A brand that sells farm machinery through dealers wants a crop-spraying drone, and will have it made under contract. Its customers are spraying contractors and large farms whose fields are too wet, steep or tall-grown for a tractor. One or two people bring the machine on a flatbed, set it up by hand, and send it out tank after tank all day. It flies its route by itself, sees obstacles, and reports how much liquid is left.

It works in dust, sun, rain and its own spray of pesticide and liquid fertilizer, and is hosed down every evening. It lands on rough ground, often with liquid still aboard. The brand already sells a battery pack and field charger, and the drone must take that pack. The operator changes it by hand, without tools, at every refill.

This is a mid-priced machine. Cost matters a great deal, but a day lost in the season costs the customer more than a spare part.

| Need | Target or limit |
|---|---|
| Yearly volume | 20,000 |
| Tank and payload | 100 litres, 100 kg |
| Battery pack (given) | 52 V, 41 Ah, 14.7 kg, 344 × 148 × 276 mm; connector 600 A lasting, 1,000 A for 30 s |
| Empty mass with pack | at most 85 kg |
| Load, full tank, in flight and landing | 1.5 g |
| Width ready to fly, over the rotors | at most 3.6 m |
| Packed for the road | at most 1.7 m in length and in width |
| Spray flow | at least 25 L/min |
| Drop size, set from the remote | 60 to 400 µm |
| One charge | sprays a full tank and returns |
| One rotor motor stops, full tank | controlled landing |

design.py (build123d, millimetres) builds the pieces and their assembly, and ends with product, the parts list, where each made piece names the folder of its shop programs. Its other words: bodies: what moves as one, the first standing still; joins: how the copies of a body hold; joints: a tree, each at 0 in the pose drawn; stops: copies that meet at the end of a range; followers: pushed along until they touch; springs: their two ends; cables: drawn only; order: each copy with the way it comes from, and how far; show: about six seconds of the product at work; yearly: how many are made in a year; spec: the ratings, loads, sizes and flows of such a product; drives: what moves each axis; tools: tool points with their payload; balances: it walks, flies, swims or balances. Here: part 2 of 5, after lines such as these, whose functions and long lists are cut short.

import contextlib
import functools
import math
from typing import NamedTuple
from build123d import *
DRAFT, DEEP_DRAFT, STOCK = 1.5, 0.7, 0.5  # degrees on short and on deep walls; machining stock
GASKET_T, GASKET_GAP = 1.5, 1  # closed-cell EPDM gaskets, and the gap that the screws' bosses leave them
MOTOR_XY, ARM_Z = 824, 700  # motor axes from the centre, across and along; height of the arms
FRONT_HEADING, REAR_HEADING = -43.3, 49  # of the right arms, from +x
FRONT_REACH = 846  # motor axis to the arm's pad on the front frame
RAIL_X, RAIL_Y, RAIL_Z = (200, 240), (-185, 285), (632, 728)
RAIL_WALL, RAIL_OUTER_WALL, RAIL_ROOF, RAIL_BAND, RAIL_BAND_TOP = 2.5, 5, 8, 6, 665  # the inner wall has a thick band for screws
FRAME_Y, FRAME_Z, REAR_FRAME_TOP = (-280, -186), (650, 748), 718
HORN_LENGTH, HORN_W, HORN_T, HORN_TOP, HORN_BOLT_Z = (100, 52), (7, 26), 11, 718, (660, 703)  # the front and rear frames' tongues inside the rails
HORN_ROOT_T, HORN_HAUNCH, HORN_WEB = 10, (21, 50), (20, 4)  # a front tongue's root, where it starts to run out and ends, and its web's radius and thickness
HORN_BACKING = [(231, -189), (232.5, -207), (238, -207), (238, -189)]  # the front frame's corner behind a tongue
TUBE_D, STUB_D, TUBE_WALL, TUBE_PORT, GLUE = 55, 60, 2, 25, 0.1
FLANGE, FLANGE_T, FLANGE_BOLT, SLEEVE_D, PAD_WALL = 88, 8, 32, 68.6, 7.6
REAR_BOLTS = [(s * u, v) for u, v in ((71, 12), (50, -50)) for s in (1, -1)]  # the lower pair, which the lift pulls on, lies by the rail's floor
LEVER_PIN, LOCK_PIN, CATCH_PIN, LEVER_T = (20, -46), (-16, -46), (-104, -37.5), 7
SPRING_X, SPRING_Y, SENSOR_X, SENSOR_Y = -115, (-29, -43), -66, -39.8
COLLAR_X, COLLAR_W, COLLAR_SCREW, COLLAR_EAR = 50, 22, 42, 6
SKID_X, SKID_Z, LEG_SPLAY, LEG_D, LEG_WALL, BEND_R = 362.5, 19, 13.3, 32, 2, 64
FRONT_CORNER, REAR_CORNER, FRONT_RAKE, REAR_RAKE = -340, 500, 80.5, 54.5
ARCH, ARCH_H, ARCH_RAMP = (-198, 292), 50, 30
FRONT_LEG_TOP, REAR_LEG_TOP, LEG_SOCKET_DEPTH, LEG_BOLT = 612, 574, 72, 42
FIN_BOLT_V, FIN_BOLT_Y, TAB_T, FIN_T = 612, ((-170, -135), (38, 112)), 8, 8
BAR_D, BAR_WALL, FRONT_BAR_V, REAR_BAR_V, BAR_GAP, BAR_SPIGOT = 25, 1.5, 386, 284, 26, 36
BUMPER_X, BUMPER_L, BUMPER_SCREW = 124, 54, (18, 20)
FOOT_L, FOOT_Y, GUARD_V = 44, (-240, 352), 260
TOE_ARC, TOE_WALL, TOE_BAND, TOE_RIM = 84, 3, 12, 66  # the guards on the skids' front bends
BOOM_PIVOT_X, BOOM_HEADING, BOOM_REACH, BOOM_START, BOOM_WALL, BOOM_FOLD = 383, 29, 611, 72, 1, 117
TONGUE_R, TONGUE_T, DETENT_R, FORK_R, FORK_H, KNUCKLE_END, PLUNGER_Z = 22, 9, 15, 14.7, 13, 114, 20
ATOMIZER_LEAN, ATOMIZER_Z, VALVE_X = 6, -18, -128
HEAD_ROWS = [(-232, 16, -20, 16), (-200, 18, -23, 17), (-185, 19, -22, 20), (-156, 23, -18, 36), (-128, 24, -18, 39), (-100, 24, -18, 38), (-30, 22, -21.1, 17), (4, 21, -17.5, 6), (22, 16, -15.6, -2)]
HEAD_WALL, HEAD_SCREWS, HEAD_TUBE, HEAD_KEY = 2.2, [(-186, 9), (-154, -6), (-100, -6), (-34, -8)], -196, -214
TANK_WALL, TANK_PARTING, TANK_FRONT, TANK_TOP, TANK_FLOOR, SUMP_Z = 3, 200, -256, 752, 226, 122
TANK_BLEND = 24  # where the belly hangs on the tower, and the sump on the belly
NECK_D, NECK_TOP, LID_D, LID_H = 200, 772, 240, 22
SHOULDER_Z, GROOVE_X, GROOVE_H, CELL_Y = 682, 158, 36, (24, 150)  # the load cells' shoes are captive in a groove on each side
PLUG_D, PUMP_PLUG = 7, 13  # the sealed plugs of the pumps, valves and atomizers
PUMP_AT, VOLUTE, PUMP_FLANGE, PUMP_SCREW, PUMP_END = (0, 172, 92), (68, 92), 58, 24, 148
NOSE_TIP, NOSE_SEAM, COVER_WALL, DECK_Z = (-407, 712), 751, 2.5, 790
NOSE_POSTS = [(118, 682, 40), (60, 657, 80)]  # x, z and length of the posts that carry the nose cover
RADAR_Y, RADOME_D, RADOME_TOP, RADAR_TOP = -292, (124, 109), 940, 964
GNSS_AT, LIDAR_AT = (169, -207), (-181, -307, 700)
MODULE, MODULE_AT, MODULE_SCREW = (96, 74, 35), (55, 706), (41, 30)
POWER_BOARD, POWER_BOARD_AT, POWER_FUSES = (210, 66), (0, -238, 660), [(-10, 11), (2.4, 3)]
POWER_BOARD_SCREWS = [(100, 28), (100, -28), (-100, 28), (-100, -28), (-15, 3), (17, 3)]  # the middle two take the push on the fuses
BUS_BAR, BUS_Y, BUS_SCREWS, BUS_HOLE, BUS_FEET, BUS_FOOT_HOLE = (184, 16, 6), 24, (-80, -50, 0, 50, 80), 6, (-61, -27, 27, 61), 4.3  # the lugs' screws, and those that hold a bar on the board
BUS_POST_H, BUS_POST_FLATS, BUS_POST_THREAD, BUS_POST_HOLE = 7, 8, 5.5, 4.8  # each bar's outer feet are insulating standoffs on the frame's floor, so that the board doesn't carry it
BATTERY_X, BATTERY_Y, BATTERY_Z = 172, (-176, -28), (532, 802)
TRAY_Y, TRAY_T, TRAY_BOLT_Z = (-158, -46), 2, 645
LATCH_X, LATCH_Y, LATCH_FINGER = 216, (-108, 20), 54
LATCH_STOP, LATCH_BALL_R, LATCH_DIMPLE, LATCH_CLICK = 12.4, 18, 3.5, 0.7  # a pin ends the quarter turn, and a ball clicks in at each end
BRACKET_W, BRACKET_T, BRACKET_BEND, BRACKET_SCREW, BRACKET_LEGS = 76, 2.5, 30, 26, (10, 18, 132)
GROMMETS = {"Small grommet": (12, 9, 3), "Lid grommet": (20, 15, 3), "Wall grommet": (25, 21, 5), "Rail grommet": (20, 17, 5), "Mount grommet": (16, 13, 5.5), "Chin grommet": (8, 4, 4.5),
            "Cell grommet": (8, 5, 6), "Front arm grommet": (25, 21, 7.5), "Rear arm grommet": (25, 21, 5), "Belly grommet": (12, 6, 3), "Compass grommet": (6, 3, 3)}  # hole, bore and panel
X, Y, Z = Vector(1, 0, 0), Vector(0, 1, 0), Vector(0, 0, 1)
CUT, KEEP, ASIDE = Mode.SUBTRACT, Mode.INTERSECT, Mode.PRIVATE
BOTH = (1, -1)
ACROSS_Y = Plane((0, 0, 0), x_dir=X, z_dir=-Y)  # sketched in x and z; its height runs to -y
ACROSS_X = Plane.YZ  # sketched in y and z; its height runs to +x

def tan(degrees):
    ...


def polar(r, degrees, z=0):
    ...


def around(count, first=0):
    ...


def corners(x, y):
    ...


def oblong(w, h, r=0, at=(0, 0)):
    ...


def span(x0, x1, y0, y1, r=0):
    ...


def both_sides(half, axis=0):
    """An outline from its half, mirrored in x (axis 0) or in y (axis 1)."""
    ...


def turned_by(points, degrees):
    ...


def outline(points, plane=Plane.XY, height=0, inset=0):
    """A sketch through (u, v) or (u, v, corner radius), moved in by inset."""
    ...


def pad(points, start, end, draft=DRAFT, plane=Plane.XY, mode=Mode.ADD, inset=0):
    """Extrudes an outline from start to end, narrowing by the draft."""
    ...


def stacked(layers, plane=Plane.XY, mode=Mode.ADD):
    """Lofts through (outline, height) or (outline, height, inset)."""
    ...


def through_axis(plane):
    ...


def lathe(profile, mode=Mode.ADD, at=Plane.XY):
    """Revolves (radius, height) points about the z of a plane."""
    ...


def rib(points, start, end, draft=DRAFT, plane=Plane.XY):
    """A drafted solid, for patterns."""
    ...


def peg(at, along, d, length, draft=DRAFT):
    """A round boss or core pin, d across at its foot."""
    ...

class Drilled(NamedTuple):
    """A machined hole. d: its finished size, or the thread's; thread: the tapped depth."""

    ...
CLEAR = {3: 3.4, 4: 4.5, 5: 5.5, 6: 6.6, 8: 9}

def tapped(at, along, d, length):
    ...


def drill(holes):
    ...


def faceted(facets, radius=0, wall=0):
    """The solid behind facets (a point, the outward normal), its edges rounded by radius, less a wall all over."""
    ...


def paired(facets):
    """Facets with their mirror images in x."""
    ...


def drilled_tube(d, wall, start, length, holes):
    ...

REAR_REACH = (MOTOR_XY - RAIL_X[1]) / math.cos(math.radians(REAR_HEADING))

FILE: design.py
def make_safety_catch():
    """Its nose lies over the lever's tip, in line with its pin; the thumb pad rocks it clear."""
    plan = [(-99.6, -33.1, 4.3), (-99.6, -41.9, 4.3), (-107.05, -41.9, 0.5), (-107.05, -49.6, 0.5), (-103, -50.15, 0.5), (-103, -52.3, 0.5), (-106, -54.5, 3), (-124, -49, 3),
            (-124, SPRING_Y[1] - 1), (-119, SPRING_Y[1]), (-111.3, SPRING_Y[1], 0.5), (-108.6, -33.1, 3.6)]
    thumb = [(-122, -49.8, 1), (-138, -49, 1.5), (-138, -45, 1.5), (-122, -45, 1)]
    with BuildPart() as catch:
        stacked([(plan, -3, 0.1), (plan, 0), (plan, 3, 0.1)])
        stacked([(thumb, -11, 0.3), (thumb, 0), (thumb, 11, 0.3)])
        add([*[peg((*CATCH_PIN, s * 2), Z * s, 7.6, 3) for s in BOTH], peg((SPRING_X, SPRING_Y[1] - 1, 0), Y, 3.4, 3.2, 5)])
        lathe([(0, -6), (2.2, -6), (2.1, 0), (2.2, 6), (0, 6)], CUT, Plane((*CATCH_PIN, 0)))
    return catch.part


CATCH_SPRING = {"wire": 0.6, "outer": 5, "active_coils": 9, "free_length": 17, "fitted_length": SPRING_Y[0] - SPRING_Y[1]}


def make_catch_spring():
    with BuildPart() as spring:
        lathe(span(CATCH_SPRING["outer"] / 2 - CATCH_SPRING["wire"], CATCH_SPRING["outer"] / 2, 0, CATCH_SPRING["fitted_length"]))
    return spring.part


def clamp_half(d, wall, length, ear, screws, hole, boss=0):
    """Half of a split clamp round a tube along x; the split lies at z = 0."""
    reach = max(y for _, y in screws) + hole + 2
    with BuildPart() as half:
        add(peg((-length, 0, 0), X, d + 2 * wall, 2 * length, 0))
        pad(oblong(length, 4 * d), 0.4, d, mode=KEEP)
        pad(oblong(length - 0.6, 2 * reach, 5), 0.4, ear, 3)
        if boss:
            add([peg((x, y, ear - 1), Z, 2 * hole + 2.4, boss + 1, 1) for x, y in screws])
        add([peg((-length, 0, 0), X, d, 2 * length, 0), *[peg((x, y, ear + boss), -Z, hole + 0.2, ear + boss, 0.6 if boss else 1) for x, y in screws]], mode=CUT)
    return half.part


def make_arm_collar():
    return clamp_half(TUBE_D, 4, COLLAR_W, COLLAR_EAR, [(0, s * COLLAR_SCREW) for s in BOTH], CLEAR[5])


# ---------------------------------------------------------------- centre frame

FRONT_PAD = Plane(Vector(MOTOR_XY, -MOTOR_XY, ARM_Z) - polar(FRONT_REACH, FRONT_HEADING), x_dir=polar(1, FRONT_HEADING + 90), z_dir=polar(1, FRONT_HEADING))  # the right one
REAR_ROOT_Y = MOTOR_XY - REAR_REACH * math.sin(math.radians(REAR_HEADING))
LEG_PLANE = Plane((SKID_X, 0, SKID_Z), x_dir=Y, z_dir=X.rotate(Axis.Y, -LEG_SPLAY))  # of the right loop; its z points outward
HORN_X = RAIL_X[1] - RAIL_OUTER_WALL - 0.05
HORN_BOLTS = [[(y, z) for y in ys for z in HORN_BOLT_Z] for ys in ((RAIL_Y[0] + 14, RAIL_Y[0] + HORN_LENGTH[0] - 14), (RAIL_Y[1] - 13, RAIL_Y[1] - 33))]
TRAY_BOLT_Y = (TRAY_Y[0] + 42, TRAY_Y[1] - 14)
RAIL_COVER_X, RAIL_COVER_POST = 208, 62
CELL_SCREW_Z = SHOULDER_Z - 24
CELL_SCREWS = [(y + s * 13, CELL_SCREW_Z) for y in CELL_Y for s in BOTH]
LID_SCREWS = [(s * x, y) for s in BOTH for x, y in ((141, FRAME_Y[0] + 7), (62, FRAME_Y[1] - 7), (186, FRAME_Y[1] - 7))]
FRAME_RIM, LID_BOSS_D = FRAME_Z[1] - GASKET_GAP, 7.4
DECK_SCREWS = [(s * 122, FRAME_Y[1] - 7) for s in BOTH]
SOCKET_SCREWS = [(s * 34, FRAME_Y[1] - 11) for s in BOTH]
POWER_SCREWS = [(POWER_BOARD_AT[0] + x, POWER_BOARD_AT[1] + y) for x, y in POWER_BOARD_SCREWS]
BUS_POSTS = [(POWER_BOARD_AT[0] + x, POWER_BOARD_AT[1] + y) for x, y in corners(BUS_FEET[-1], BUS_Y)]
MODULE_SCREWS = [(s * MODULE_AT[0] + x, MODULE_AT[1] + z) for s in BOTH for x, z in corners(*MODULE_SCREW)]
LIDAR_SCREWS = [(-152, 677), (-152, 692)]
FRONT_ANTENNA, BELLY_HOLE = (126, -258), (134, -222)
FEED_WAY, RAIL_WAY, SPRAY_WAY, LIDAR_LEAD, CHIN_LEAD, CELL_LEAD = (13, -199), (213, 693, 13), (228, 156, 10), (-162, 688), (122, 725), 28  # the cables' holes


def flipped(thing):
    """A point, way or hole of the right side, on the left."""
    if isinstance(thing, Drilled):
        return thing._replace(at=flipped(thing.at), along=flipped(thing.along))
    return Vector(-Vector(thing).X, Vector(thing).Y, Vector(thing).Z)


def on_both_sides(holes):
    return [*holes, *map(flipped, holes)]


def rail_section():
    fin = [LEG_PLANE.from_local_coords((0, v, -TAB_T / 2 - t)) for v, t in ((FIN_BOLT_V - 13, FIN_T), (FIN_BOLT_V - 13, 0))]
    roots = [(p.X - (RAIL_Z[0] - p.Z) * tan(LEG_SPLAY), RAIL_Z[0]) for p in fin]
    (x0, x1), (z0, z1) = RAIL_X, RAIL_Z
    outside = [(x0, z0), roots[0], *[(p.X, p.Z) for p in fin], roots[1], (x1 - 2, z0), (x1, z0 + 2), (x1, z1 - 2), (x1 - 2, z1), (x0, z1)]
    thick, thin, far, low, high = x0 + RAIL_BAND, x0 + RAIL_WALL, x1 - RAIL_OUTER_WALL, z0 + RAIL_WALL, z1 - RAIL_ROOF
    return outside, [(thick, low), (far, low), (far, high), (thin, high), (thin, RAIL_BAND_TOP + 6), (thick, RAIL_BAND_TOP)]


def rail_holes(side):
    (inner, outer), top = RAIL_X, RAIL_Z[1]
    holes = [*[Drilled((outer, y, z), -X, 8.4, 7) for end in HORN_BOLTS for y, z in end],
             *[Drilled((x, REAR_ROOT_Y + u, ARM_Z + v), way, d, 7) for u, v in REAR_BOLTS for x, way, d in ((outer, -X, 8.4), (inner, X, 14.1))],
             Drilled((outer, REAR_ROOT_Y, ARM_Z), -X, 25, 7), *[Drilled((SPRAY_WAY[0], SPRAY_WAY[1] + s * SPRAY_WAY[2], RAIL_Z[0]), Z, 12, 4) for s in BOTH],  # the rear arm's harness; the spray harness
             *[tapped((inner, y, z), X, 5, RAIL_BAND + 2) for y, z in [*CELL_SCREWS, *[(y, TRAY_BOLT_Z) for y in TRAY_BOLT_Y]]],
             *[Drilled((inner, y + CELL_LEAD, CELL_SCREW_Z), X, 8, RAIL_BAND + 2) for y in CELL_Y],
             *[Drilled((LATCH_X + LATCH_STOP, y + side * LATCH_STOP, top), -Z, 4, RAIL_ROOF + 2, reamed=True) for y in LATCH_Y],
             *[Drilled((LATCH_X + u, y + side * v, top), -Z, LATCH_DIMPLE, 1.5) for y in LATCH_Y for u, v in ((0, -LATCH_BALL_R), (LATCH_BALL_R, 0))],
             *[tapped((LATCH_X, y, top), -Z, 5, RAIL_ROOF + 2) for y in LATCH_Y], *[tapped((RAIL_COVER_X, LATCH_Y[0] + s * RAIL_COVER_POST, top), -Z, 4, RAIL_ROOF + 2) for s in BOTH],
             *[tapped(LEG_PLANE.from_local_coords((y, FIN_BOLT_V, -TAB_T / 2)), -LEG_PLANE.z_dir, 6, FIN_T + 2) for end in FIN_BOLT_Y for y in end]]
    return holes if side > 0 else [flipped(h) for h in holes]


def make_side_rail(side=1):
    """An extruded box, with a fin below for the legs."""
    with BuildPart() as rail:
        for points, mode in zip(rail_section(), (Mode.ADD, CUT)):
            pad([(side * x, z) for x, z in points], -RAIL_Y[0], -RAIL_Y[1], 0, ACROSS_Y, mode)
        drill(rail_holes(side))
    return rail.part


def horn_cores(end):
    """The posts are cored from outside: a lead for each bolt, and a slot between them."""
    low, high = HORN_BOLT_Z
    cores = [*[peg((HORN_X, y, z), -X, 6.2, 8) for y, z in HORN_BOLTS[end]], *[rib(span(y - 3, y + 3, low + 8.5, high - 8.5, 2.6), HORN_X, HORN_X - 5, 3, ACROSS_X) for y, _ in HORN_BOLTS[end][::2]]]
    return [*cores, *[core.mirror(Plane.YZ) for core in cores]]


def add_horns(end, root, tip):
    """The tongues that go into the rails: flat outside, where the bolts draw them to the rail's wall, with a post for each pair of bolts. The rear one is a box, and takes the rail's twist."""
    lean, way, wide = (HORN_TOP - FRAME_Z[0]) * tan(DEEP_DRAFT), math.copysign(1, tip - root), HORN_W[end]
    for s in BOTH:
        stacked([(span(s * (HORN_X - wide), s * HORN_X, root, tip), FRAME_Z[0]), (span(s * (HORN_X - wide + lean), s * HORN_X, root, tip - way * lean), HORN_TOP)])
        if end:
            pad(span(s * (HORN_X - wide + 4), s * (HORN_X - HORN_W[0] + lean), root + way * 5, tip - way * 4, 2), HORN_TOP, FRAME_Z[0] + 3, DEEP_DRAFT, mode=CUT)
        add([rib(span(s * (HORN_X - HORN_T), s * (HORN_X - 2), y - 7, y + 7, 2), FRAME_Z[0], HORN_BOLT_Z[1] + 7.5, DEEP_DRAFT) for y, _ in HORN_BOLTS[end][::2]])
    add(horn_cores(end), mode=CUT)


def add_horn_roots():
    """The front tongues carry the front arms' lift: each thickens toward its root, and has a web to the floor and a filled corner behind it"""
    floor, back, inside, (r, thick) = FRAME_Z[0], FRAME_Y[1], HORN_X - HORN_ROOT_T, HORN_WEB
    root, lean, (full, end) = back - 3, (HORN_TOP - floor) * tan(DEEP_DRAFT), [back + y for y in HORN_HAUNCH]
    haunch = [(inside, root), (inside, full), (HORN_X - HORN_W[0] + 1, end)]
    web = [(inside + 2, root), (inside - r, root), (inside - r, back - 1), (inside + 1, back - 1, r), (inside + 1, back + r), (inside + 2, back + r)]
    for s in BOTH:
        stacked([([(s * HORN_X, end), (s * HORN_X, root), *[(s * (x + thinner), y) for x, y in haunch]], z) for z, thinner in ((floor, 0), (HORN_TOP, lean))])
        pad([(s * x, *rest) for x, *rest in web], floor, floor + thick)
        pad([(s * x, y) for x, y in HORN_BACKING], floor + 1, FRAME_RIM, DEEP_DRAFT)


def horn_holes(end):
    return on_both_sides([tapped((HORN_X, y, z), -X, 8, HORN_T + 3) for y, z in HORN_BOLTS[end]])


RAIL_WAYS = [Vector(RAIL_WAY[0], FRAME_Y[1], RAIL_WAY[1] + s * RAIL_WAY[2]) for s in BOTH]
FRONT_FRAME_HOLES = [
    *horn_holes(0), *[tapped((x, y, FRAME_Z[1]), -Z, 4, 13) for x, y in [*LID_SCREWS, *DECK_SCREWS]], *[tapped((x, y, POWER_BOARD_AT[2]), -Z, 3, 7) for x, y in POWER_SCREWS],
    *[tapped((x, FRAME_Y[0], z), Y, 4, 6.5) for x, z in [*MODULE_SCREWS, *LIDAR_SCREWS]], *[tapped((x, y, FRAME_Z[0]), Z, 5, 10.5) for x, y in SOCKET_SCREWS],
    *on_both_sides([*[Drilled(FRONT_PAD.from_local_coords((u, v, 0)), -FRONT_PAD.z_dir, CLEAR[8], PAD_WALL + 1) for u, v in corners(FLANGE_BOLT, FLANGE_BOLT)],
                    Drilled(FRONT_PAD.origin, -FRONT_PAD.z_dir, 25, 11), *[Drilled(p, -Y, 20, 7) for p in RAIL_WAYS], Drilled((MODULE_AT[0], FRAME_Y[0], MODULE_AT[1]), Y, GROMMETS["Wall grommet"][0], 7),
                    *[tapped((x, FRAME_Y[0], z), Y, 4, 7) for x, z, _ in NOSE_POSTS], tapped((*FRONT_ANTENNA, FRAME_Z[0]), Z, 4, 8)]),
    *[Drilled((x, FRAME_Y[0], z), Y, 8, 7) for x, z in (LIDAR_LEAD, CHIN_LEAD)], *[Drilled((x, y, FRAME_Z[0]), Z, BUS_POST_HOLE, 4) for x, y in BUS_POSTS]]


def frame_plan(wall, pad_wall, face):
    """The front frame's outline, moved in at its sides and back, at the arms' pads and at its front."""
    a, b = FRONT_PAD.from_local_coords((0, 0, -pad_wall)), FRONT_PAD.x_dir
    y, x = FRAME_Y[0] + face, RAIL_X[1] + 1 - wall
    return both_sides([(a.X + (y - a.Y) * b.X / b.Y, y, 3), (x, a.Y + (x - a.X) * b.Y / b.X, 3), (x, FRAME_Y[1] - wall, 2)])


def make_front_frame(machined=True):
    (front, back), floor, top = FRAME_Y, FRAME_Z[0], FRAME_RIM
    lean = (FRAME_Z[1] - floor) * tan(DEEP_DRAFT)
    with BuildPart() as frame:
        stacked([(frame_plan(0, -0.3 - lean, 0), floor), (frame_plan(lean, -0.3, 0), top)])
        stacked([(frame_plan(5.2, PAD_WALL, 5), floor + 3), (frame_plan(5.2 - lean, PAD_WALL - lean, 5 - lean), top)], mode=CUT)
        add_horn_roots()
        add_horns(0, back - 3, RAIL_Y[0] + HORN_LENGTH[0])
        ribs = [[(x + u, y + math.copysign(1, (front + back) / 2 - y) * v, r) for u, v, r in ((-4.3, -5.5, 0), (4.3, -5.5, 0), (4.3, 4.3, 4.2), (-4.3, 4.3, 4.2))] for x, y in [*LID_SCREWS, *DECK_SCREWS]]
        add([*[rib(r, floor + 1, top, 0.55) for r in ribs], *[peg((x, y, floor + 1), Z, 7.4, POWER_BOARD_AT[2] - floor - 1) for x, y in POWER_SCREWS],
             *[peg((x, y, floor + 1), Z, 9.6, 7) for x, y in SOCKET_SCREWS], *[peg((s * FRONT_ANTENNA[0], FRONT_ANTENNA[1], floor + 1), Z, 14, 5) for s in BOTH]])
        add([peg((x, y, top - 1), Z, LID_BOSS_D - 0.4, 1 + GASKET_GAP) for x, y in [*LID_SCREWS, *DECK_SCREWS]])  # the lid seats on these
        add([*[peg((s * FEED_WAY[0], FEED_WAY[1], floor + 4), -Z, 14.8, 5, 3) for s in BOTH], *[peg((s * BELLY_HOLE[0], BELLY_HOLE[1], floor + 4), -Z, 12, 5, 3) for s in BOTH]], mode=CUT)  # cable ways
        if machined:
            skim = rib(oblong(130, 130), 0, 5, 0, FRONT_PAD)
            add([skim, skim.mirror(Plane.YZ)], mode=CUT)
            drill(FRONT_FRAME_HOLES)
    return frame.part


HOOP = both_sides([(143, 356, 10), (199, 291, 2), (199, RAIL_Y[1] + 1, 2), (241, RAIL_Y[1] + 1, 2), (241, 302, 6), (160, 394, 14)][::-1])
HOOP_SCREWS = [(-150, 372), (0, 375), (150, 372)]
HOOP_BRACES = [Vector(p) for p in ((202, 290), (216, 327.2), (166.5, 332.3), (172, 377.2))]  # against twisting
HOOP_KNEE = (Vector(142.5, 356.5), Vector(159, 392))  # a brace across the bend, through the screw's boss
REAR_FRAME_HOLES = [*horn_holes(1), *[tapped((x, y, REAR_FRAME_TOP), -Z, 4, 13) for x, y in HOOP_SCREWS]]


def make_rear_frame(machined=True):
    """A channel that closes the frame behind the tank"""
    floor = FRAME_Z[0]
    with BuildPart() as frame:
        pad(HOOP, floor, REAR_FRAME_TOP, DEEP_DRAFT)
        braces = []
        for a, b in [*zip(HOOP_BRACES, HOOP_BRACES[1:]), HOOP_KNEE]:
            across = Z.cross(b - a).normalized() * 1.2
            braces += [outline([(s * p.X, p.Y) for p in (a - across, b - across, b + across, a + across)], height=REAR_FRAME_TOP) for s in BOTH]
        for pocket in (outline(HOOP, height=REAR_FRAME_TOP, inset=3.3) - braces).faces():
            extrude(Face(pocket.outer_wire().offset_2d(-4).offset_2d(4)), amount=REAR_FRAME_TOP - floor - 3, dir=-Z, taper=DEEP_DRAFT, mode=CUT)
        add_horns(1, RAIL_Y[1] + 3, RAIL_Y[1] - HORN_LENGTH[1])
        add([peg((x, y, floor + 1), Z, 9.4, REAR_FRAME_TOP - floor - 1, 0.6) for x, y in HOOP_SCREWS])
        if machined:
            drill(REAR_FRAME_HOLES)
    return frame.part


def make_rear_cover():
    top, plan = REAR_FRAME_TOP + 16, both_sides([(160, 394, 14), (241, 302, 9), (241, RAIL_Y[1] + 1, 9), (203.3, RAIL_Y[1] + 1, 9), (143, 356, 10)])
    with BuildPart() as cover:
        pad(plan, REAR_FRAME_TOP, top, 20)
        pad(plan, REAR_FRAME_TOP, top - 2.2, 20, mode=CUT, inset=2.4)
        add([peg((x, y, top - 1), -Z, 13, top - 1 - REAR_FRAME_TOP) for x, y in HOOP_SCREWS])
        add([*[peg((x, y, top), -Z, 9.2, top - REAR_FRAME_TOP - 2.5) for x, y in HOOP_SCREWS], *[peg((x, y, top), -Z, 5.4, 20, 1) for x, y in HOOP_SCREWS]], mode=CUT)
    return cover.part


RADOME_SCREWS = [polar(68, a) + Vector(0, RADAR_Y) for a in around(3, 90)]
RADAR_SCREWS = [polar(36, a) + Vector(0, RADAR_Y) for a in around(3, 90)]
RADAR_LEAD, DECK_UNIT_SCREW = (24, -260), 30
DECK_UNITS = {"Radio": (112, -236, 52), "Inertial unit": (-112, -236, 52), "Satellite receiver": (0, -203, 26)}  # x, y and depth
COMPASS_WAY = polar(53.8, 120)  # between the radar and the radome
LID_WAYS = {"Lid grommet": (GNSS_AT[0], GNSS_AT[1] - 6), "Small grommet": (-GNSS_AT[0], GNSS_AT[1] - 6), "Compass grommet": (COMPASS_WAY.X, RADAR_Y + COMPASS_WAY.Y)}
FRAME_LID = both_sides([(42, -366, 20), (98, -296, 10), (120, FRAME_Y[0], 10), *frame_plan(0, 0, 0)[:3]])
FRAME_LID_HOLES = [*[((x, y), CLEAR[4]) for x, y in [*LID_SCREWS, *DECK_SCREWS]], *[((p.X, p.Y), CLEAR[4]) for p in RADAR_SCREWS], (RADAR_LEAD, 12), *[(at, GROMMETS[piece][0]) for piece, at in LID_WAYS.items()]]
FRAME_LID_TAPS = [*[tapped((p.X, p.Y, NOSE_SEAM), -Z, 3, 4.5) for p in RADOME_SCREWS], *[tapped((x + k * DECK_UNIT_SCREW, y, NOSE_SEAM), -Z, 3, 4.5) for x, y, _ in DECK_UNITS.values() for k in BOTH]]
FRAME_GASKET = (frame_plan(0, 0, 0), frame_plan(13.5, 13.5, 13.5), [(at, LID_BOSS_D) for at in [*LID_SCREWS, *DECK_SCREWS]])


def make_frame_lid():
    """Closes the front frame all round its rim, on a gasket, and carries the radar"""
    with BuildPart() as lid:
        pad(FRAME_LID, FRAME_Z[1], NOSE_SEAM, 0)
        add([peg((*at, FRAME_Z[1]), Z, d, 4, 0) for at, d in FRAME_LID_HOLES], mode=CUT)
        drill(FRAME_LID_TAPS)
    return lid.part


TRAY_TOP, TRAY_RADIUS, TRAY_WINDOWS = TRAY_BOLT_Z + 10, 4, [(-120, 70), (0, 70), (120, 70)]


def make_battery_tray():
    x, z, t = RAIL_X[0], BATTERY_Z[0] - TRAY_T, TRAY_T
    with BuildPart() as tray:
        pad(both_sides([(x, z, TRAY_RADIUS + t), (x, TRAY_TOP), (x - t, TRAY_TOP), (x - t, z + t, TRAY_RADIUS)]), -TRAY_Y[0], -TRAY_Y[1], 0, ACROSS_Y)
        add([*[peg((-x, y, TRAY_BOLT_Z), X, CLEAR[5], 2 * x, 0) for y in TRAY_BOLT_Y], *[peg((at, sum(TRAY_Y) / 2, z), Z, d, t, 0) for at, d in TRAY_WINDOWS]], mode=CUT)
    return tray.part


GUIDE_Y, GUIDE_W, GUIDE_SLOT, GUIDE_T = sum(TRAY_BOLT_Y) / 2, 24, 6, 4


def make_battery_guide():
    """Its tongue runs in a slot in the battery's end, off centre, so that the battery goes in one way only. x is up."""
    tongue, reach = both_sides([(-42, GUIDE_W / 2, 4), (-6, GUIDE_W / 2, 4), (6, 5, 3)], 1), RAIL_X[0] - TRAY_T - BATTERY_X + GUIDE_SLOT - 0.5
    with BuildPart() as guide:
        pad(span(-46, 10, -37, 37, 6), 0, GUIDE_T)
        pad(tongue, 0, reach)
        pad(tongue, 0, reach - 3, mode=CUT, inset=3)
        add([peg((0, y - GUIDE_Y, GUIDE_T), -Z, 5.7, 5, 1) for y in TRAY_BOLT_Y], mode=CUT)
    return guide.part


LATCH_T, DETENT = 11.2, (6, 8, 5)  # the detent's diameter, length and ball


def make_turn_latch():
    """Its finger, along -x, lies 10 mm over the battery, or over the tank's shoulder; a quarter turn swings it clear."""
    handle, (d, length, _) = [(-10, 12, 8), (-7, 42, 4), (9, 42, 6), (LATCH_STOP - 2, 18), (LATCH_STOP - 2, -18), (9, -42, 6), (-7, -42, 4), (-10, -12, 8)], DETENT
    with BuildPart() as latch:
        pad(handle, 0, LATCH_T, 5)
        pad(span(-LATCH_FINGER, 0, -8, 8, 4), 0, 9.5, 5)
        pad(span(2.6 - LATCH_FINGER, -11, -5.4, 5.4, 2), 0, 7, 5, mode=CUT)
        add([rib([(-7.2, s * 7, 2), (7.7, s * 7, 2), (6.4, s * 39, 3), (-4.6, s * 39, 3)], 0, LATCH_T - 2.4, 5) for s in BOTH], mode=CUT)
        add(peg((0, -LATCH_BALL_R, LATCH_T - 1), -Z, d + 4.2, LATCH_T - 1, 1))
        add([peg((0, 0, 0), Z, 6.4, 12, 0.6), peg((0, -LATCH_BALL_R, 0.2), Z, d - 0.06, length, 0), peg((0, -LATCH_BALL_R, 0), Z, d + 6, 0.2, 45),
             *[rib(span(s * 5.2, s * 8, -4.6, 4.6, 1), 0, 8, 2) for s in BOTH]], mode=CUT)
    return latch.part


def make_rail_cover():
    """Slopes from the battery down to the rail; the latch turns under it."""
    rim, length = 18, 2 * RAIL_COVER_POST + 16
    with BuildPart() as cover:
        stacked([(span(-32, 7, -length / 2, length / 2, 4), rim), (span(-31.5, -21, 3 - length / 2, length / 2 - 3, 4), 40)])
        stacked([(span(-32, 5.6, -length / 2, length / 2, 4), rim, 2.2), (span(-31.5, -19.5, 2.7 - length / 2, length / 2 - 2.7, 4), 37.8, 2.2)], mode=CUT)
        add([peg((0, s * RAIL_COVER_POST, 25), -Z, 11.6, 25, 1) for s in BOTH])
        add([*[peg((0, s * RAIL_COVER_POST, 3), Z, 7.4, 40, -0.6) for s in BOTH], *[peg((0, s * RAIL_COVER_POST, 3), -Z, 4.7, 4) for s in BOTH]], mode=CUT)
    return cover.part


# ---------------------------------------------------------------- landing gear


def leg_point(end, v):
    """On the front (0) or rear (1) leg, v up the loop's plane."""
    return Vector(FRONT_CORNER + v / tan(FRONT_RAKE), v) if end == 0 else Vector(REAR_CORNER - v / tan(REAR_RAKE), v)


LEG_UP = [polar(1, FRONT_RAKE), polar(1, 180 - REAR_RAKE)]
LEG_TOPS = [leg_point(0, FRONT_LEG_TOP), leg_point(1, REAR_LEG_TOP)]
BAR_POINTS = [leg_point(0, FRONT_BAR_V), leg_point(1, REAR_BAR_V)]
BAR_ENDS = [LEG_PLANE.from_local_coords(p) for p in BAR_POINTS]  # where the crossbars' axes meet the right legs
SKID_PATH = [LEG_TOPS[0], Vector(FRONT_CORNER, 0), Vector(ARCH[0], 0), Vector(ARCH[0] + ARCH_H / tan(ARCH_RAMP), ARCH_H), Vector(ARCH[1] - ARCH_H / tan(ARCH_RAMP), ARCH_H),
             Vector(ARCH[1], 0), Vector(REAR_CORNER, 0), LEG_TOPS[1]]
TEE_L, TEE_BOLT = 84, -33
TEE_PLANES = [Plane(p, x_dir=(up := LEG_PLANE.from_local_coords(u) - LEG_PLANE.origin), z_dir=up.cross(X)) for p, u in zip(BAR_ENDS, LEG_UP)]  # x up the leg, y outward
TEE_BARS = [t.to_local_coords(t.origin + X) for t in TEE_PLANES]  # the crossbar's way, outward


def skid_holes(side):
    ways = [LEG_PLANE.to_local_coords(LEG_PLANE.origin + t.z_dir) for t in TEE_PLANES]
    ways = [Vector(w.X, w.Y, side * w.Z) for w in ways]
    return [*[Drilled(top - up * LEG_BOLT + Z * LEG_D / 2, -Z, CLEAR[5], LEG_D + 1) for top, up in zip(LEG_TOPS, LEG_UP)],
            *[Drilled(p + up * TEE_BOLT - way * LEG_D / 2, way, CLEAR[5], LEG_D + 1) for p, up, way in zip(BAR_POINTS, LEG_UP, ways)]]


def make_skid_loop(side=1):
    with BuildPart() as loop:
        with BuildLine() as path:
            FilletPolyline(*SKID_PATH, radius=BEND_R)
        with BuildSketch(Plane(SKID_PATH[0], x_dir=Z, z_dir=-LEG_UP[0])):
            Circle(LEG_D / 2)
            Circle(LEG_D / 2 - LEG_WALL, mode=CUT)
        sweep(path=path.wire())
        drill(skid_holes(side))
    return loop.part


LEG_SOCKET_R = LEG_D / 2 + 4


def in_socket(end, points):
    """Points of the loop's plane, seen from the top of a leg, with x up the leg."""
    return turned_by([(p[0] - LEG_TOPS[end].X, p[1] - LEG_TOPS[end].Y, *p[2:]) for p in points], -FRONT_RAKE if end == 0 else REAR_RAKE - 180)

def leg_socket_holes(end):
    return [Drilled((-LEG_BOLT, 0, LEG_SOCKET_R), -Z, CLEAR[5], 2 * LEG_SOCKET_R + 1),
            *[Drilled((*p, TAB_T / 2), -Z, CLEAR[6], TAB_T + 1) for p in in_socket(end, [(y, FIN_BOLT_V) for y in FIN_BOLT_Y[end]])]]


def make_leg_socket(end, machined=True):
    (first, last), r, bore, top = FIN_BOLT_Y[end], LEG_SOCKET_R, LEG_D / 2 + GLUE, FIN_BOLT_V + 14
    low = leg_point(end, LEG_TOPS[end].Y - 52)
    tab = [(LEG_TOPS[0].X, top - 14), (LEG_TOPS[0].X + 22, top, 5), (last + 12, top, 8), (last + 12, top - 26, 8), (low.X, low.Y - 8)] if end == 0 else [
        (first - 12, top, 8), (last + 12, top, 8), (last + 14, top - 30, 10), (low.X, low.Y), (first - 12, top - 26, 8)]
    with BuildPart() as socket:
        lathe([(0, 5.5), (r, 3, 3), (r, -LEG_SOCKET_DEPTH, 1), (0, -LEG_SOCKET_DEPTH)], at=ACROSS_X)
        stacked([(in_socket(end, tab), z, 0.2 * bool(z)) for z in (-TAB_T / 2, 0, TAB_T / 2)])
        lathe([(0, -STOCK), (bore - 1.2, -STOCK), (bore - 0.3, -LEG_SOCKET_DEPTH), (0, -LEG_SOCKET_DEPTH)], CUT, ACROSS_X)
        if machined:
            add(peg((0, 0, 0), -X, 2 * bore, 80, 0), mode=CUT)
            drill(leg_socket_holes(end))
    return socket.part


BAR_SCREW, CRADLE_SCREW, CRADLE_END, CRADLE_WALL = BAR_GAP + 20, BAR_GAP + 9, BAR_GAP + 17, 4
TEE_R, BAR_SPIGOT_R = LEG_D / 2 + 3.5, BAR_D / 2 - BAR_WALL - 0.1
BAR_BOLTS = (BAR_SCREW, CRADLE_SCREW)  # from the leg's axis, on the front and the rear crossbar
TEE_OUTWARD = [math.degrees(math.atan2(way.Y, way.X)) for way in TEE_BARS]
TEE_HOLES = [Drilled((TEE_BOLT, 0, TEE_R), -Z, CLEAR[5], 2 * TEE_R + 1)]


def cradle_room():
    return Solid.revolve(outline([(0, 22.6), (BAR_D / 2, 23.2), (BAR_D / 2, CRADLE_END), (0, CRADLE_END)], through_axis(ACROSS_X)), 360, Axis.X)


def make_leg_tee(end, side=1, machined=True):
    """A sleeve on the leg, with a ribbed spigot: for the front crossbar, or for a boom. The rear crossbar lies in open cradles, and lifts off to let the tank out."""
    bore, r, tip, web, seat = LEG_D / 2 + 0.1, BAR_SPIGOT_R, BAR_GAP + BAR_SPIGOT, (1.5, 3)[end], BAR_D / 2 + CRADLE_WALL
    gusset = [(8, -34), (BAR_GAP - 0.5, -15), (BAR_GAP - 0.5, 15), (8, 34)]
    with BuildPart() as tee:
        lathe([(0, -TEE_L / 2), (TEE_R, -TEE_L / 2, 1), (TEE_R, TEE_L / 2, 1), (0, TEE_L / 2)], at=ACROSS_X)
        with BuildPart(mode=ASIDE) as spigot:
            lathe([(0, 0), (BAR_D / 2 + 0.5, 0), (BAR_D / 2 + 0.5, BAR_GAP), (r, BAR_GAP), (r, tip - 1.5), (1, tip), (0, tip)], at=ACROSS_X)
            for up in BOTH:
                boss = peg((BAR_SCREW, 0, 0), Z * up, 11.4, 15, 1)
                add([rib(span(x0, x1, s * web, s * 18), up * 14, up * (web + 0.1), 2) - boss for s in BOTH for x0, x1 in ((19.5, BAR_SCREW - 1.5), (BAR_SCREW + 1.5, tip + 2))], mode=CUT)
                add(peg((BAR_SCREW, 0, 0), Z * up, CLEAR[5], 14, -0.6), mode=CUT)
            stacked([(gusset, z, 0.1 * bool(z)) for z in (-1.7, 0, 1.7)])
        add(spigot.part.rotate(Axis.Z, TEE_OUTWARD[end] + 180 * (1 - end)))
        if end:
            with BuildPart(mode=ASIDE) as cradle:
                add(peg((0, 0, 0), X, 2 * seat, CRADLE_END, 0))
                pad(span(18.5, CRADLE_END, -20, 20), 0, -20, mode=KEEP)
                add([peg((CRADLE_SCREW, 0, -BAR_D / 2), -Z, 12, CRADLE_WALL), rib(span(6, 21, -2.2, 2.2), 0, -15.5)])
                stacked([(gusset, z, 0.1 * bool(z)) for z in (-1.7, 0, 1.7)])
                add([cradle_room(), peg((CRADLE_SCREW, 0, -seat), Z, CLEAR[5] + 0.1, 6, 0.6)], mode=CUT)
            add(cradle.part.rotate(Axis.Z, TEE_OUTWARD[end] + 180))
        lathe([(0, -TEE_L / 2), (bore + 0.5, -TEE_L / 2), (bore, 0), (bore + 0.5, TEE_L / 2), (0, TEE_L / 2)], CUT, ACROSS_X)
        if side < 0:
            mirror(about=Plane.XY, mode=Mode.REPLACE)
        if machined:
            drill(TEE_HOLES)
    return tee.part


BAR_PLANES = [Plane((0, p.Y, p.Z), x_dir=X, z_dir=t.z_dir) for p, t in zip(BAR_ENDS, TEE_PLANES)]  # z along the tees' bolts
METER_SCREW, CRADLE_SPACER = 26, 22.7


def crossbar_holes(end):
    across = BAR_PLANES[end].to_local_coords(BAR_PLANES[end].origin + Y)
    middle = [Drilled(X * s * (BRACKET_SCREW, METER_SCREW)[end] - across * BAR_D / 2, across, d, depth) for s in BOTH for d, depth in ((CLEAR[4], BAR_D + 1), (7.1, 6))]  # a spacer carries each bolt to the far wall
    ends = [Drilled((s * (BAR_ENDS[end].X - BAR_BOLTS[end]), 0, BAR_D / 2), -Z, d, depth) for s in BOTH for d, depth in ((CLEAR[5], BAR_D + 1), (8.1, 6))[:end + 1]]
    return [*ends, *middle]


def make_crossbar(end):
    half = BAR_ENDS[end].X - BAR_GAP
    return drilled_tube(BAR_D, BAR_WALL, -half, 2 * half, crossbar_holes(end))


BUMPER_SCREWS = [(k * BUMPER_SCREW[0], s * BUMPER_SCREW[1]) for k in (-1, 0, 1) for s in BOTH]


def make_bumper_clamp():
    return clamp_half(BAR_D, 3, BUMPER_L, 4, BUMPER_SCREWS, 3.8)


def make_tank_bumper():
    return clamp_half(BAR_D, 4, BUMPER_L, 4, BUMPER_SCREWS, 2.7, 8.5)


def make_skid_sleeve():
    """A soft C that snaps over the tube: a foot on the skid, a guard on the leg."""
    r = LEG_D / 2
    with BuildPart() as sleeve:
        lathe([(r, -FOOT_L / 2), (SKID_Z - 0.5, -FOOT_L / 2), (SKID_Z, 0), (SKID_Z - 0.5, FOOT_L / 2), (r, FOOT_L / 2)])
        pad(span(-14.8, 14.8, 0, 30), -FOOT_L, FOOT_L, 0, mode=CUT)
    return sleeve.part


def make_skid_guard():
    """A shoe that is bonded round the outside of a bend, with a raised band across it. The bend's centre is the origin, and z points out of it."""
    r = LEG_D / 2 + GLUE
    with BuildPart() as guard:
        for arc, wall in ((TOE_ARC, TOE_WALL), (TOE_BAND, TOE_WALL + 1.2)):
            with BuildSketch(Plane.YZ.rotated((0, -arc / 2, 0))):
                with Locations((0, BEND_R)):
                    Circle(r + wall)
            revolve(axis=Axis.Y, revolution_arc=arc)
        with BuildSketch(Plane.YZ.rotated((0, -90, 0))):  # the bed of the tube
            with Locations((0, BEND_R)):
                Circle(r)
        revolve(axis=Axis.Y, revolution_arc=180, mode=CUT)
        split(bisect_by=Plane.XY.offset(TOE_RIM), keep=Keep.TOP)
    return guard.part


# ---------------------------------------------------------------- tank and pumps


SLOPE = 0.02  # the tank's draft, away from its parting


def drafted(point, normal):
    """A side of the tank, as two facets that fall away from the parting."""
    return [((point[0], TANK_PARTING, point[1]), (normal[0], s * SLOPE * math.hypot(*normal), normal[1])) for s in BOTH]


TANK_BELLY = paired([*drafted((250, 0), (1, 0)), *drafted((250, 385), (1, 0.27)), *drafted((0, 526), (0, 1)),
                     ((0, TANK_PARTING, TANK_FLOOR), (0, -0.05, -1)), ((0, TANK_PARTING, TANK_FLOOR), (0, 0.05, -1)), ((0, TANK_FRONT, 0), (0, -1, 0)), ((0, TANK_FRONT, 366), (0, -1, -0.6)), ((0, TANK_FRONT, 474), (0, -1, 1.1)),
                     ((212, TANK_FRONT, 0), (1, -0.7, 0)), ((0, 270, 295), (0, 1, -0.55)), ((0, 384, 0), (0, 1, 0)), ((205, 330, 0), (1, 0.8, 0))])
TANK_TOWER = paired([*drafted((188, 0), (1, 0)), *drafted((0, TANK_TOP), (0, 1)), *drafted((188, 708), (0.92, 1)), ((0, -22, 0), (0, -1, 0)), ((0, 354, 0), (0, 1, 0)),
                     ((188, 268, 0), (1, 0.84, 0)), ((0, 354, 722), (0, 1, 1.2)), ((0, 0, 450), (0, 0, -1))])
TANK_SUMP = paired([*drafted((98, 240), (1, -0.34)), ((0, 22, 240), (0, -1, -0.42)), ((0, 222, 240), (0, 1, -0.04)), ((0, 0, SUMP_Z), (0, 0, -1)), ((0, 0, 290), (0, 0, 1))])
TANK_RECESS = paired([((58, -200, 0), (1, 0.3, 0)), ((0, -226, 470), (0, 1, 0.33)), ((0, -226, 470), (0, 0.5, 1)), ((0, -400, 0), (0, -1, 0)), ((0, 0, 150), (0, 0, -1))])
TANK_WAIST = [((0, TANK_FRONT + 16, 0), (0, 1, 0)), ((0, TANK_FRONT, 382), (0, 0.7, 1)), ((0, -400, 0), (0, -1, 0)), ((0, 0, 150), (0, 0, -1))]  # the step under the front crossbar
TANK_GROOVE = [((GROOVE_X, TANK_PARTING, 0), (-1, SLOPE / 2, 0)), ((0, 0, SHOULDER_Z), (0, 0, 1)), ((0, TANK_PARTING, SHOULDER_Z - GROOVE_H), (0, SLOPE / 2, -1)),
               ((0, CELL_Y[1] + 37, 0), (0, 1, 0)), ((0, -80, 0), (0, -1, 0)), ((230, 0, 0), (1, 0, 0))]
OUTLET_HOLE = [Drilled((*PUMP_AT[:2], SUMP_Z), Z, 25, 5)]


def creases(part):
    """The edges at which two faces meet at an angle."""
    sides = {}
    for face in part.faces():
        for edge in face.edges():
            sides.setdefault(edge, []).append(face)
    return [e for e, (a, *others) in sides.items() if any(a.normal_at(e @ 0.5).get_angle(b.normal_at(e @ 0.5)) > 10 for b in others)]


@functools.cache
def tank_solid(wall=0.0, neck_top=NECK_TOP):
    groove = faceted(TANK_GROOVE, 5, -wall)  # the shoulder over it rests on the load cells
    with BuildPart() as tank:
        add([faceted(TANK_BELLY, 28, wall), faceted(TANK_TOWER, 24, wall), faceted(TANK_SUMP, 16, wall)])
        fillet(creases(tank.part), TANK_BLEND + wall)
        add(faceted(TANK_WAIST, 12, -wall), mode=CUT)
        fillet(creases(tank.part), 14 - wall)
        add([faceted(TANK_RECESS, 22, -wall), groove, groove.mirror(Plane.YZ)], mode=CUT)
        fillet(creases(tank.part), 8 - wall)
        add(peg((0, TANK_PARTING, 700), Z, NECK_D - 2 * wall, neck_top + wall - 700, 0))
        fillet([e for e in creases(tank.part) if e.center().Z < TANK_TOP + 1], 4 + wall)
    return tank.part


def make_tank():
    with BuildPart() as tank:
        add(tank_solid())
        add(tank_solid(TANK_WALL), mode=CUT)
        drill(OUTLET_HOLE)
    return tank.part


LID_BOSS, HANDLE_SCREW, BREATHERS, BREATHER_SEAT = (96, 44, 22), 26, [(-70, 36), (-70, -36)], 8.5
LID_PLUG, LID_GASKET, LID_GASKET_T, LID_SQUEEZE = NECK_D / 2 - 4.1, (94.9, 101.5), 4, 1.3  # closed-cell EPDM sponge, stretched 2 mm over the plug
COLLAR_WALL, LUG, TAB_ANGLES, TAB_Z = 2.5, 3, (39, 62), -8  # the cap's bayonet
LID_AT, LID_TURN = Vector(0, TANK_PARTING, NECK_TOP + COLLAR_WALL + LID_GASKET_T - LID_SQUEEZE), 180 - sum(TAB_ANGLES)
COLLAR_R = NECK_D / 2 + COLLAR_WALL
LID_SKIRT = COLLAR_R + LUG + 0.6


def sectors(profile, start, end):
    """Two opposite arcs of a ring."""
    return [Solid.revolve(outline(profile, through_axis(Plane.XY)), end - start, Axis.Z).rotate(Axis.Z, start + a) for a in (0, 180)]


def make_filler_collar():
    """Welded over the neck. Its lugs hold the cap down, and its beads stop the cap's tabs, shut and open."""
    r, neck, top = COLLAR_R, NECK_D / 2, LID_SQUEEZE - LID_GASKET_T
    with BuildPart() as collar:
        lathe([(neck - 3.5, top), (r - 0.1, top, 0.6), (r, TAB_Z), (r - 0.1, -15), (neck + 0.2, -15), (neck + 0.05, top - COLLAR_WALL), (neck - 3.5, top - COLLAR_WALL)])
        add([*sectors(span(r - 1, r + LUG, TAB_Z, TAB_Z + LUG), TAB_ANGLES[0] + 2, TAB_ANGLES[1] + 4), *sectors(span(r - 1, r + LUG, TAB_Z - 2.8, TAB_Z), -TAB_ANGLES[0], TAB_ANGLES[0])])
    return collar.part


def lid_windows():
    """Over the tabs, so that the mould can reach them."""
    inside = COLLAR_R + 0.4
    return sectors([(inside, TAB_Z - 1), (LID_SKIRT + 0.3, TAB_Z - 1), (LID_SKIRT + 0.5, 10), (inside - 0.2, 10)], TAB_ANGLES[0] - 0.5, TAB_ANGLES[1] + 0.5)


def make_tank_lid():
    """z = 0 is the face that presses the gasket."""
    r, skirt, plug, low = LID_D / 2, LID_SKIRT, LID_PLUG, 4 - LID_H
    length, width, high = LID_BOSS
    with BuildPart() as lid:
        lathe([(0, 9), (70, 7, 200), (r - 1, 3.6, 5), (r, low), (r - 2.4, low), (r - 3.2, 1.2, 2), (skirt + 3.2, 1.8, 1), (skirt + 2.7, low), (skirt + 0.2, low), (skirt, 0), (plug, 0), (plug, -LID_GASKET_T),
               (plug - 0.6, -6), (plug - 2.2, -6), (plug - 2.5, 2.8), (70, 4.5, 200), (0, 6.5)])
        add(lid_windows(), mode=CUT)
        lead_in = [Plane(polar(skirt, a + TAB_ANGLES[0] + 11, TAB_Z), z_dir=Z + polar(0.08, a + TAB_ANGLES[0] - 79)) for a in (0, 180)]
        add([tab.split(ramp, keep=Keep.BOTTOM) for tab, ramp in zip(sectors(span(COLLAR_R + 0.5, skirt + 1, TAB_Z - LUG, TAB_Z), *TAB_ANGLES), lead_in)])
        pad(oblong(length, width, 18), 7, 7 + high, 8)
        pad(oblong(length, width, 18), 4, 4.6 + high, 8, mode=CUT, inset=2)
        add([*[peg((s * HANDLE_SCREW, 0, 5 + high), -Z, 8.4, 14, 1) for s in BOTH], *[peg((*at, 3), Z, 17.6, BREATHER_SEAT - 3) for at in BREATHERS]])
        add([*[peg((s * HANDLE_SCREW, 0, 7 + high), -Z, 2.95, 13, 0.6) for s in BOTH], *[peg((*at, BREATHER_SEAT), -Z, 12.2, 7, 1.2) for at in BREATHERS]], mode=CUT)
    return lid.part


def make_lid_handle():
    with BuildPart() as handle:
        pad(oblong(84, 30, 13), 0, 13, 12)
        pad(oblong(84, 30, 13), 0, 10.7, 12, mode=CUT, inset=2.3)
        add([peg((s * HANDLE_SCREW, 0, 12), -Z, 11.6, 12) for s in BOTH])
        add([*[peg((s * HANDLE_SCREW, 0, 13), -Z, 7.6, 10) for s in BOTH], *[peg((s * HANDLE_SCREW, 0, 4), -Z, 4, 5) for s in BOTH]], mode=CUT)
    return handle.part


def make_lid_gasket():
    with BuildPart() as gasket:
        lathe(span(*LID_GASKET, 0, LID_GASKET_T))
    return gasket.part


RISER = SUMP_Z - PUMP_AT[2]
PUMP_OUTLET, DRAIN_X, DRAIN_Z = Vector(79, 46, 13.5), 78, -40
PUMP_SCREWS = corners(PUMP_SCREW, PUMP_SCREW)
SEAL_R, SEAL_DEPTH, LIMITER = 24.3, 2.8, (3.2, 4.5, 5)  # the O-ring seals radially, and steel sleeves carry the screws' clamp through the HDPE
PUMP_BORE = [(0, 0), (11.4, 0), (12.2, VOLUTE[0] + 1.4), (22.7, VOLUTE[0] + 3, 1), (22.9, VOLUTE[1] - SEAL_DEPTH), (SEAL_R, VOLUTE[1] - SEAL_DEPTH), (SEAL_R, VOLUTE[1] - 0.4), (SEAL_R + 0.3, VOLUTE[1]), (0, VOLUTE[1])]
FILTER_THREAD, FILTER_PITCH, FILTER_Z, FILTER_SEAT = 30, 1.5, -26, 12
FILTER_BORE = [(0, FILTER_Z), (13.9, FILTER_Z), (13.4, FILTER_SEAT), (0, FILTER_SEAT)]
RISER_BORE = [(0, 0), (9, 0), (9.6, RISER + TANK_WALL), (0, RISER + TANK_WALL)]
DRAIN_HOLES = [tapped((s * DRAIN_X, 0, DRAIN_Z), Z, 8, 20) for s in BOTH]
FILTER_HOLE = Drilled((0, 0, FILTER_Z), Z, FILTER_THREAD, 18, thread=15, fine=FILTER_PITCH)


def make_pump_body(machined=True):
    """Both volutes on one suction branch, which is welded into the sump. The strainer screws into it from below."""
    (start, end), thick = VOLUTE, LIMITER[2]
    with BuildPart() as body:
        lathe([(0, 0), (15, 0), (15, start - 1.5, 2), (26, start, 3), (26, end), (0, end)], at=ACROSS_X)
        half = PUMP_FLANGE / 2
        with BuildPart():
            pad(both_sides([(0, -half - 0.8), (half, -half, 6), (half, half, 6), (0, half + 0.8)]), end - thick - 1, end, 0, ACROSS_X)
            pad(both_sides([(end - thick - 0.2, 0), (end - thick + 0.15, 30), (end, 30)], 1), -40, 40, 0, mode=KEEP)
        add([peg((PUMP_OUTLET.X, 0, PUMP_OUTLET.Z), Y, 13.6, PUMP_OUTLET.Y, 0.6), peg((DRAIN_X, 0, -20), -Z, 14, -DRAIN_Z - 20, 0)])
        mirror(about=Plane.YZ)
        lathe([(0, FILTER_Z), (18.4, FILTER_Z), (18.4, FILTER_Z + 15), (17.4, FILTER_Z + 19), (17, FILTER_SEAT + 3.5, 3), (12.4, FILTER_SEAT + 3.5), (12.4, RISER - 4.5), (22, RISER - 2.4), (22, RISER), (12.4, RISER),
               (12.3, RISER + TANK_WALL), (0, RISER + TANK_WALL)])
        for s in BOTH:
            lathe([(r, s * x, *corner) for r, x, *corner in PUMP_BORE], CUT, ACROSS_X)
            add([peg((s * PUMP_OUTLET.X, PUMP_OUTLET.Y, PUMP_OUTLET.Z), -Y, 9.6, PUMP_OUTLET.Y - 4, 0.6), peg((s * DRAIN_X, 0, DRAIN_Z), Z, 6.2, 20, 1), *limiter_seats(s)], mode=CUT)
        for bore in (RISER_BORE, FILTER_BORE):
            lathe(bore, CUT)
        if machined:
            drill([*DRAIN_HOLES, FILTER_HOLE])
    return body.part


def limiter_seats(side):
    return [peg((side * VOLUTE[1], y, z), -X * side, LIMITER[1] - 0.06, LIMITER[2], 0) for y, z in PUMP_SCREWS]


CAN_FLANGE, CAN_LENGTH, SPINDLE_SEAT, IMPELLER_BUSH = 5, 38, 6.1, (6.03, 8, 10)
IMPELLER_Z, MAGNET_Z, MAGNET_SEAT = (-7, CAN_LENGTH - 2.5), 9, 12.04
IMPELLER_HOLE = [Drilled((0, 0, IMPELLER_Z[1]), -Z, IMPELLER_BUSH[1], IMPELLER_Z[1] - IMPELLER_Z[0] + 1, reamed=True)]


def make_pump_can():
    """Shuts the liquid off from the stator. z runs outward from the volute's face."""
    with BuildPart() as can:
        pad(oblong(PUMP_FLANGE, PUMP_FLANGE, 6), 0, CAN_FLANGE)
        lathe([(0, -3.6), (22.2, -3.6), (22.7, -2.9), (22.7, 1), (13.9, 1), (13.4, CAN_LENGTH), (5.6, CAN_LENGTH), (5.4, CAN_LENGTH + 7), (0, CAN_LENGTH + 7)])
        lathe([(0, -3.6), (12.4, -3.6), (11.9, CAN_LENGTH - 2), (SPINDLE_SEAT / 2, CAN_LENGTH - 2), (SPINDLE_SEAT / 2, CAN_LENGTH + 5), (0, CAN_LENGTH + 5)], CUT)
        lathe([(15.4, -3.6), (20.3, -3.6), (20.2, 2), (15.5, 2)], CUT)
        add([peg((x, y, 0), Z, 3.6, 6, 1) for x, y in PUMP_SCREWS], mode=CUT)
    return can.part


def make_impeller(machined=True):
    """Straight vanes, since the two pumps turn opposite ways. A bush in each end of the hub runs on the spindle."""
    vane, (low, top) = span(7, 21.2, -1.1, 1.1), IMPELLER_Z
    with BuildPart() as impeller:
        lathe([(3.2, low), (21.5, low), (21.4, -4.5), (8, -4.5, 1), (7.8, MAGNET_Z + 0.3), (6.5, MAGNET_Z + 0.3), (6.2, top - 0.8), (5.6, top), (3.7, top)])
        add([rib(turned_by(vane, a), -6, -20.5, 1) for a in around(6)])
        if machined:
            lathe(span(MAGNET_SEAT / 2, 10, MAGNET_Z, top), CUT)
            drill(IMPELLER_HOLE)
    return impeller.part


def make_pump_cover():
    top = PUMP_END - VOLUTE[1]
    with BuildPart() as cover:
        pad(oblong(PUMP_FLANGE, PUMP_FLANGE, 6), CAN_FLANGE, CAN_FLANGE + 3.5)
        lathe([(0, CAN_FLANGE), (25.4, CAN_FLANGE), (24.6, top, 5), (0, top)])
        add([rib(turned_by(span(22, 28.5, -1.1, 1.1), a), CAN_FLANGE + 1, top - 8, 0.6) for a in (-20, 0, 20, 70, 90, 110, 160, 180, 200, 250, 270, 290)])
        lathe([(0, CAN_FLANGE), (22.9, CAN_FLANGE), (22.2, top - 2.4, 3), (0, top - 2.4)], CUT)
        add([*[peg((x, y, CAN_FLANGE), Z, 3.6, 4, 1) for x, y in PUMP_SCREWS], peg((0, PUMP_PLUG, top), -Z, PLUG_D + 0.6, 4)], mode=CUT)
    return cover.part


# ---------------------------------------------------------------- booms and atomizers

FORK_BACK, FORK_SCREW_X = BAR_ENDS[1].X + BAR_GAP - BOOM_PIVOT_X, BAR_ENDS[1].X + BAR_SCREW - BOOM_PIVOT_X
FORK_BOLT_WAYS = [Vector(0, s * TEE_PLANES[1].z_dir.Y, TEE_PLANES[1].z_dir.Z) for s in BOTH]  # one for each side of the aircraft
FORK_HOLES = [Drilled((0, 0, FORK_H), -Z, 8.02, 2 * FORK_H + 2, reamed=True), Drilled((-DETENT_R, 0, PLUNGER_Z), -Z, 8, 20.5, thread=17.5, fine=1),
              *[Drilled(X * FORK_SCREW_X + way * FORK_R, -way, CLEAR[5], 2 * FORK_R + 1) for way in FORK_BOLT_WAYS]]
FORK_BORE = [(0, FORK_BACK - 30), (11.4, FORK_BACK - 30), (11.4, FORK_BACK), (11, -TONGUE_R), (0, -TONGUE_R)]
FORK_SLOT = [(oblong(60, TONGUE_T + 0.2), -TONGUE_R), (oblong(60, TONGUE_T + 2.2), 78)]
STOP_ANGLES = (180 - BOOM_HEADING, 180 - BOOM_HEADING + BOOM_FOLD)  # where the fork's floor lies, seen from the open and from the folded boom
KNUCKLE_HOLES = [Drilled((0, 0, TONGUE_T / 2), -Z, 8.05, TONGUE_T + 2, reamed=True), *[Drilled(polar(DETENT_R, a, TONGUE_T / 2), -Z, 4.3, TONGUE_T + 1) for a in STOP_ANGLES]]
KNUCKLE_BORE = [(0, 44), (10, 44), (10.3, BOOM_START), (12.55, BOOM_START), (12.95, KNUCKLE_END), (12.95, KNUCKLE_END + 30), (0, KNUCKLE_END + 30)]
BOOM_LENGTH = BOOM_REACH + HEAD_TUBE - BOOM_START
BOOM_HOLES = [Drilled((BOOM_REACH + HEAD_KEY, BAR_D / 2, 0), -Y, 5.2, BAR_D + 1)]


def make_boom_fork(machined=True):
    plan = both_sides([(-33, 11), (-26, 20.5, 3), (TONGUE_R, TONGUE_R, 21)], 1)
    with BuildPart() as fork:
        lathe([(0, FORK_BACK), (FORK_R, FORK_BACK, 1), (FORK_R, -33), (FORK_H - 1, -28), (0, -28)], at=ACROSS_X)
        stacked([(plan, -FORK_H, 0.4), (plan, 0), (plan, FORK_H, 0.4)])
        add(peg((-DETENT_R, 0, FORK_H - 1), Z, 13.6, PLUNGER_Z - FORK_H + 1))
        stacked(FORK_SLOT, ACROSS_X, CUT)
        lathe(FORK_BORE, CUT, ACROSS_X)
        add(peg((-DETENT_R, 0, PLUNGER_Z), -Z, 6.2, 13), mode=CUT)
        if machined:
            drill(FORK_HOLES)
    return fork.part


def make_boom_knuckle(machined=True):
    """The tongue's straight flanks are the stops; hose and cable enter by the window."""
    first, last = STOP_ANGLES
    flanks = [polar(TONGUE_R, first) + polar(20, first - 90), polar(TONGUE_R / math.cos(math.radians(BOOM_FOLD / 2)), (first + last) / 2), polar(TONGUE_R, last) + polar(20, last + 90)]
    plan = [*[(p.X, p.Y, r) for p, r in zip(flanks, (1, TONGUE_R, 1))], (36, -13), (36, 13)]
    with BuildPart() as knuckle:
        stacked([(plan, -TONGUE_T / 2, 0.15), (plan, 0), (plan, TONGUE_T / 2, 0.15)])
        lathe([(0, 28), (15.7, 31, 3), (15.7, KNUCKLE_END, 1), (0, KNUCKLE_END)], at=ACROSS_X)
        lathe(KNUCKLE_BORE, CUT, ACROSS_X)
        stacked([(span(34, BOOM_START - 2, -9.6, 9.6, 4), z, -0.4 * bool(z)) for z in (-17, 0, 17)], mode=CUT)
        if machined:
            drill(KNUCKLE_HOLES)
    return knuckle.part


BOOM_PIN = {"d": 7.98, "head": (12, 2), "groove": (7.6, -FORK_H - 1, -FORK_H - 0.1), "end": -FORK_H - 3}


def make_boom_pin():
    r, (head, high), (groove, low, top) = BOOM_PIN["d"] / 2, BOOM_PIN["head"], BOOM_PIN["groove"]
    with BuildPart() as pin:
        lathe([(0, BOOM_PIN["end"]), (r - 0.5, BOOM_PIN["end"]), (r, BOOM_PIN["end"] + 0.5), (r, low), (groove / 2, low), (groove / 2, top), (r, top), (r, FORK_H), (head / 2, FORK_H),
               (head / 2, FORK_H + high - 0.4), (head / 2 - 0.4, FORK_H + high), (0, FORK_H + high)])
    return pin.part


def make_boom_tube():
    return drilled_tube(BAR_D, BOOM_WALL, BOOM_START, BOOM_LENGTH, BOOM_HOLES)


ATOMIZER = Plane((0, 0, ATOMIZER_Z), x_dir=X.rotate(Axis.Y, -ATOMIZER_LEAN), z_dir=Z.rotate(Axis.Y, -ATOMIZER_LEAN))
STEM_D, VALVE_NECK = 22, 20


def head_skin(wall=0.0):
    """The +y half of the boom's head, and a little of the other."""
    sections = []
    for k, (x, half, under, crown) in enumerate(HEAD_ROWS):
        end = (k == 0) - (k == len(HEAD_ROWS) - 1)
        plane = Plane((x + end * wall, 0, 0), x_dir=Y.rotate(Axis.Z, -2 * end), z_dir=X.rotate(Axis.Z, -2 * end))
        sections.append(outline([(-4, under - 0.1), (half, under + 0.5, 3.5), (half, crown - 0.3 * (crown - under), 4), (0.5 * half, crown - 0.4, 4), (-4, crown + 0.1)], plane, inset=wall))
    return loft(sections, ruled=True, mode=ASIDE)


def head_openings():
    """Notches along the split, for the tube, the hose, the valve and the atomizer."""
    return [peg((HEAD_TUBE, 0, 0), -X, BAR_D, 60, 0), peg((VALVE_X, 0, -28), Z, VALVE_NECK, 16, 0), peg(ATOMIZER.origin - ATOMIZER.z_dir * 8, ATOMIZER.z_dir, STEM_D, 13, 0),
            rib(span(-192, -164, -7, 7, 6.9), -30, -12, 0)]
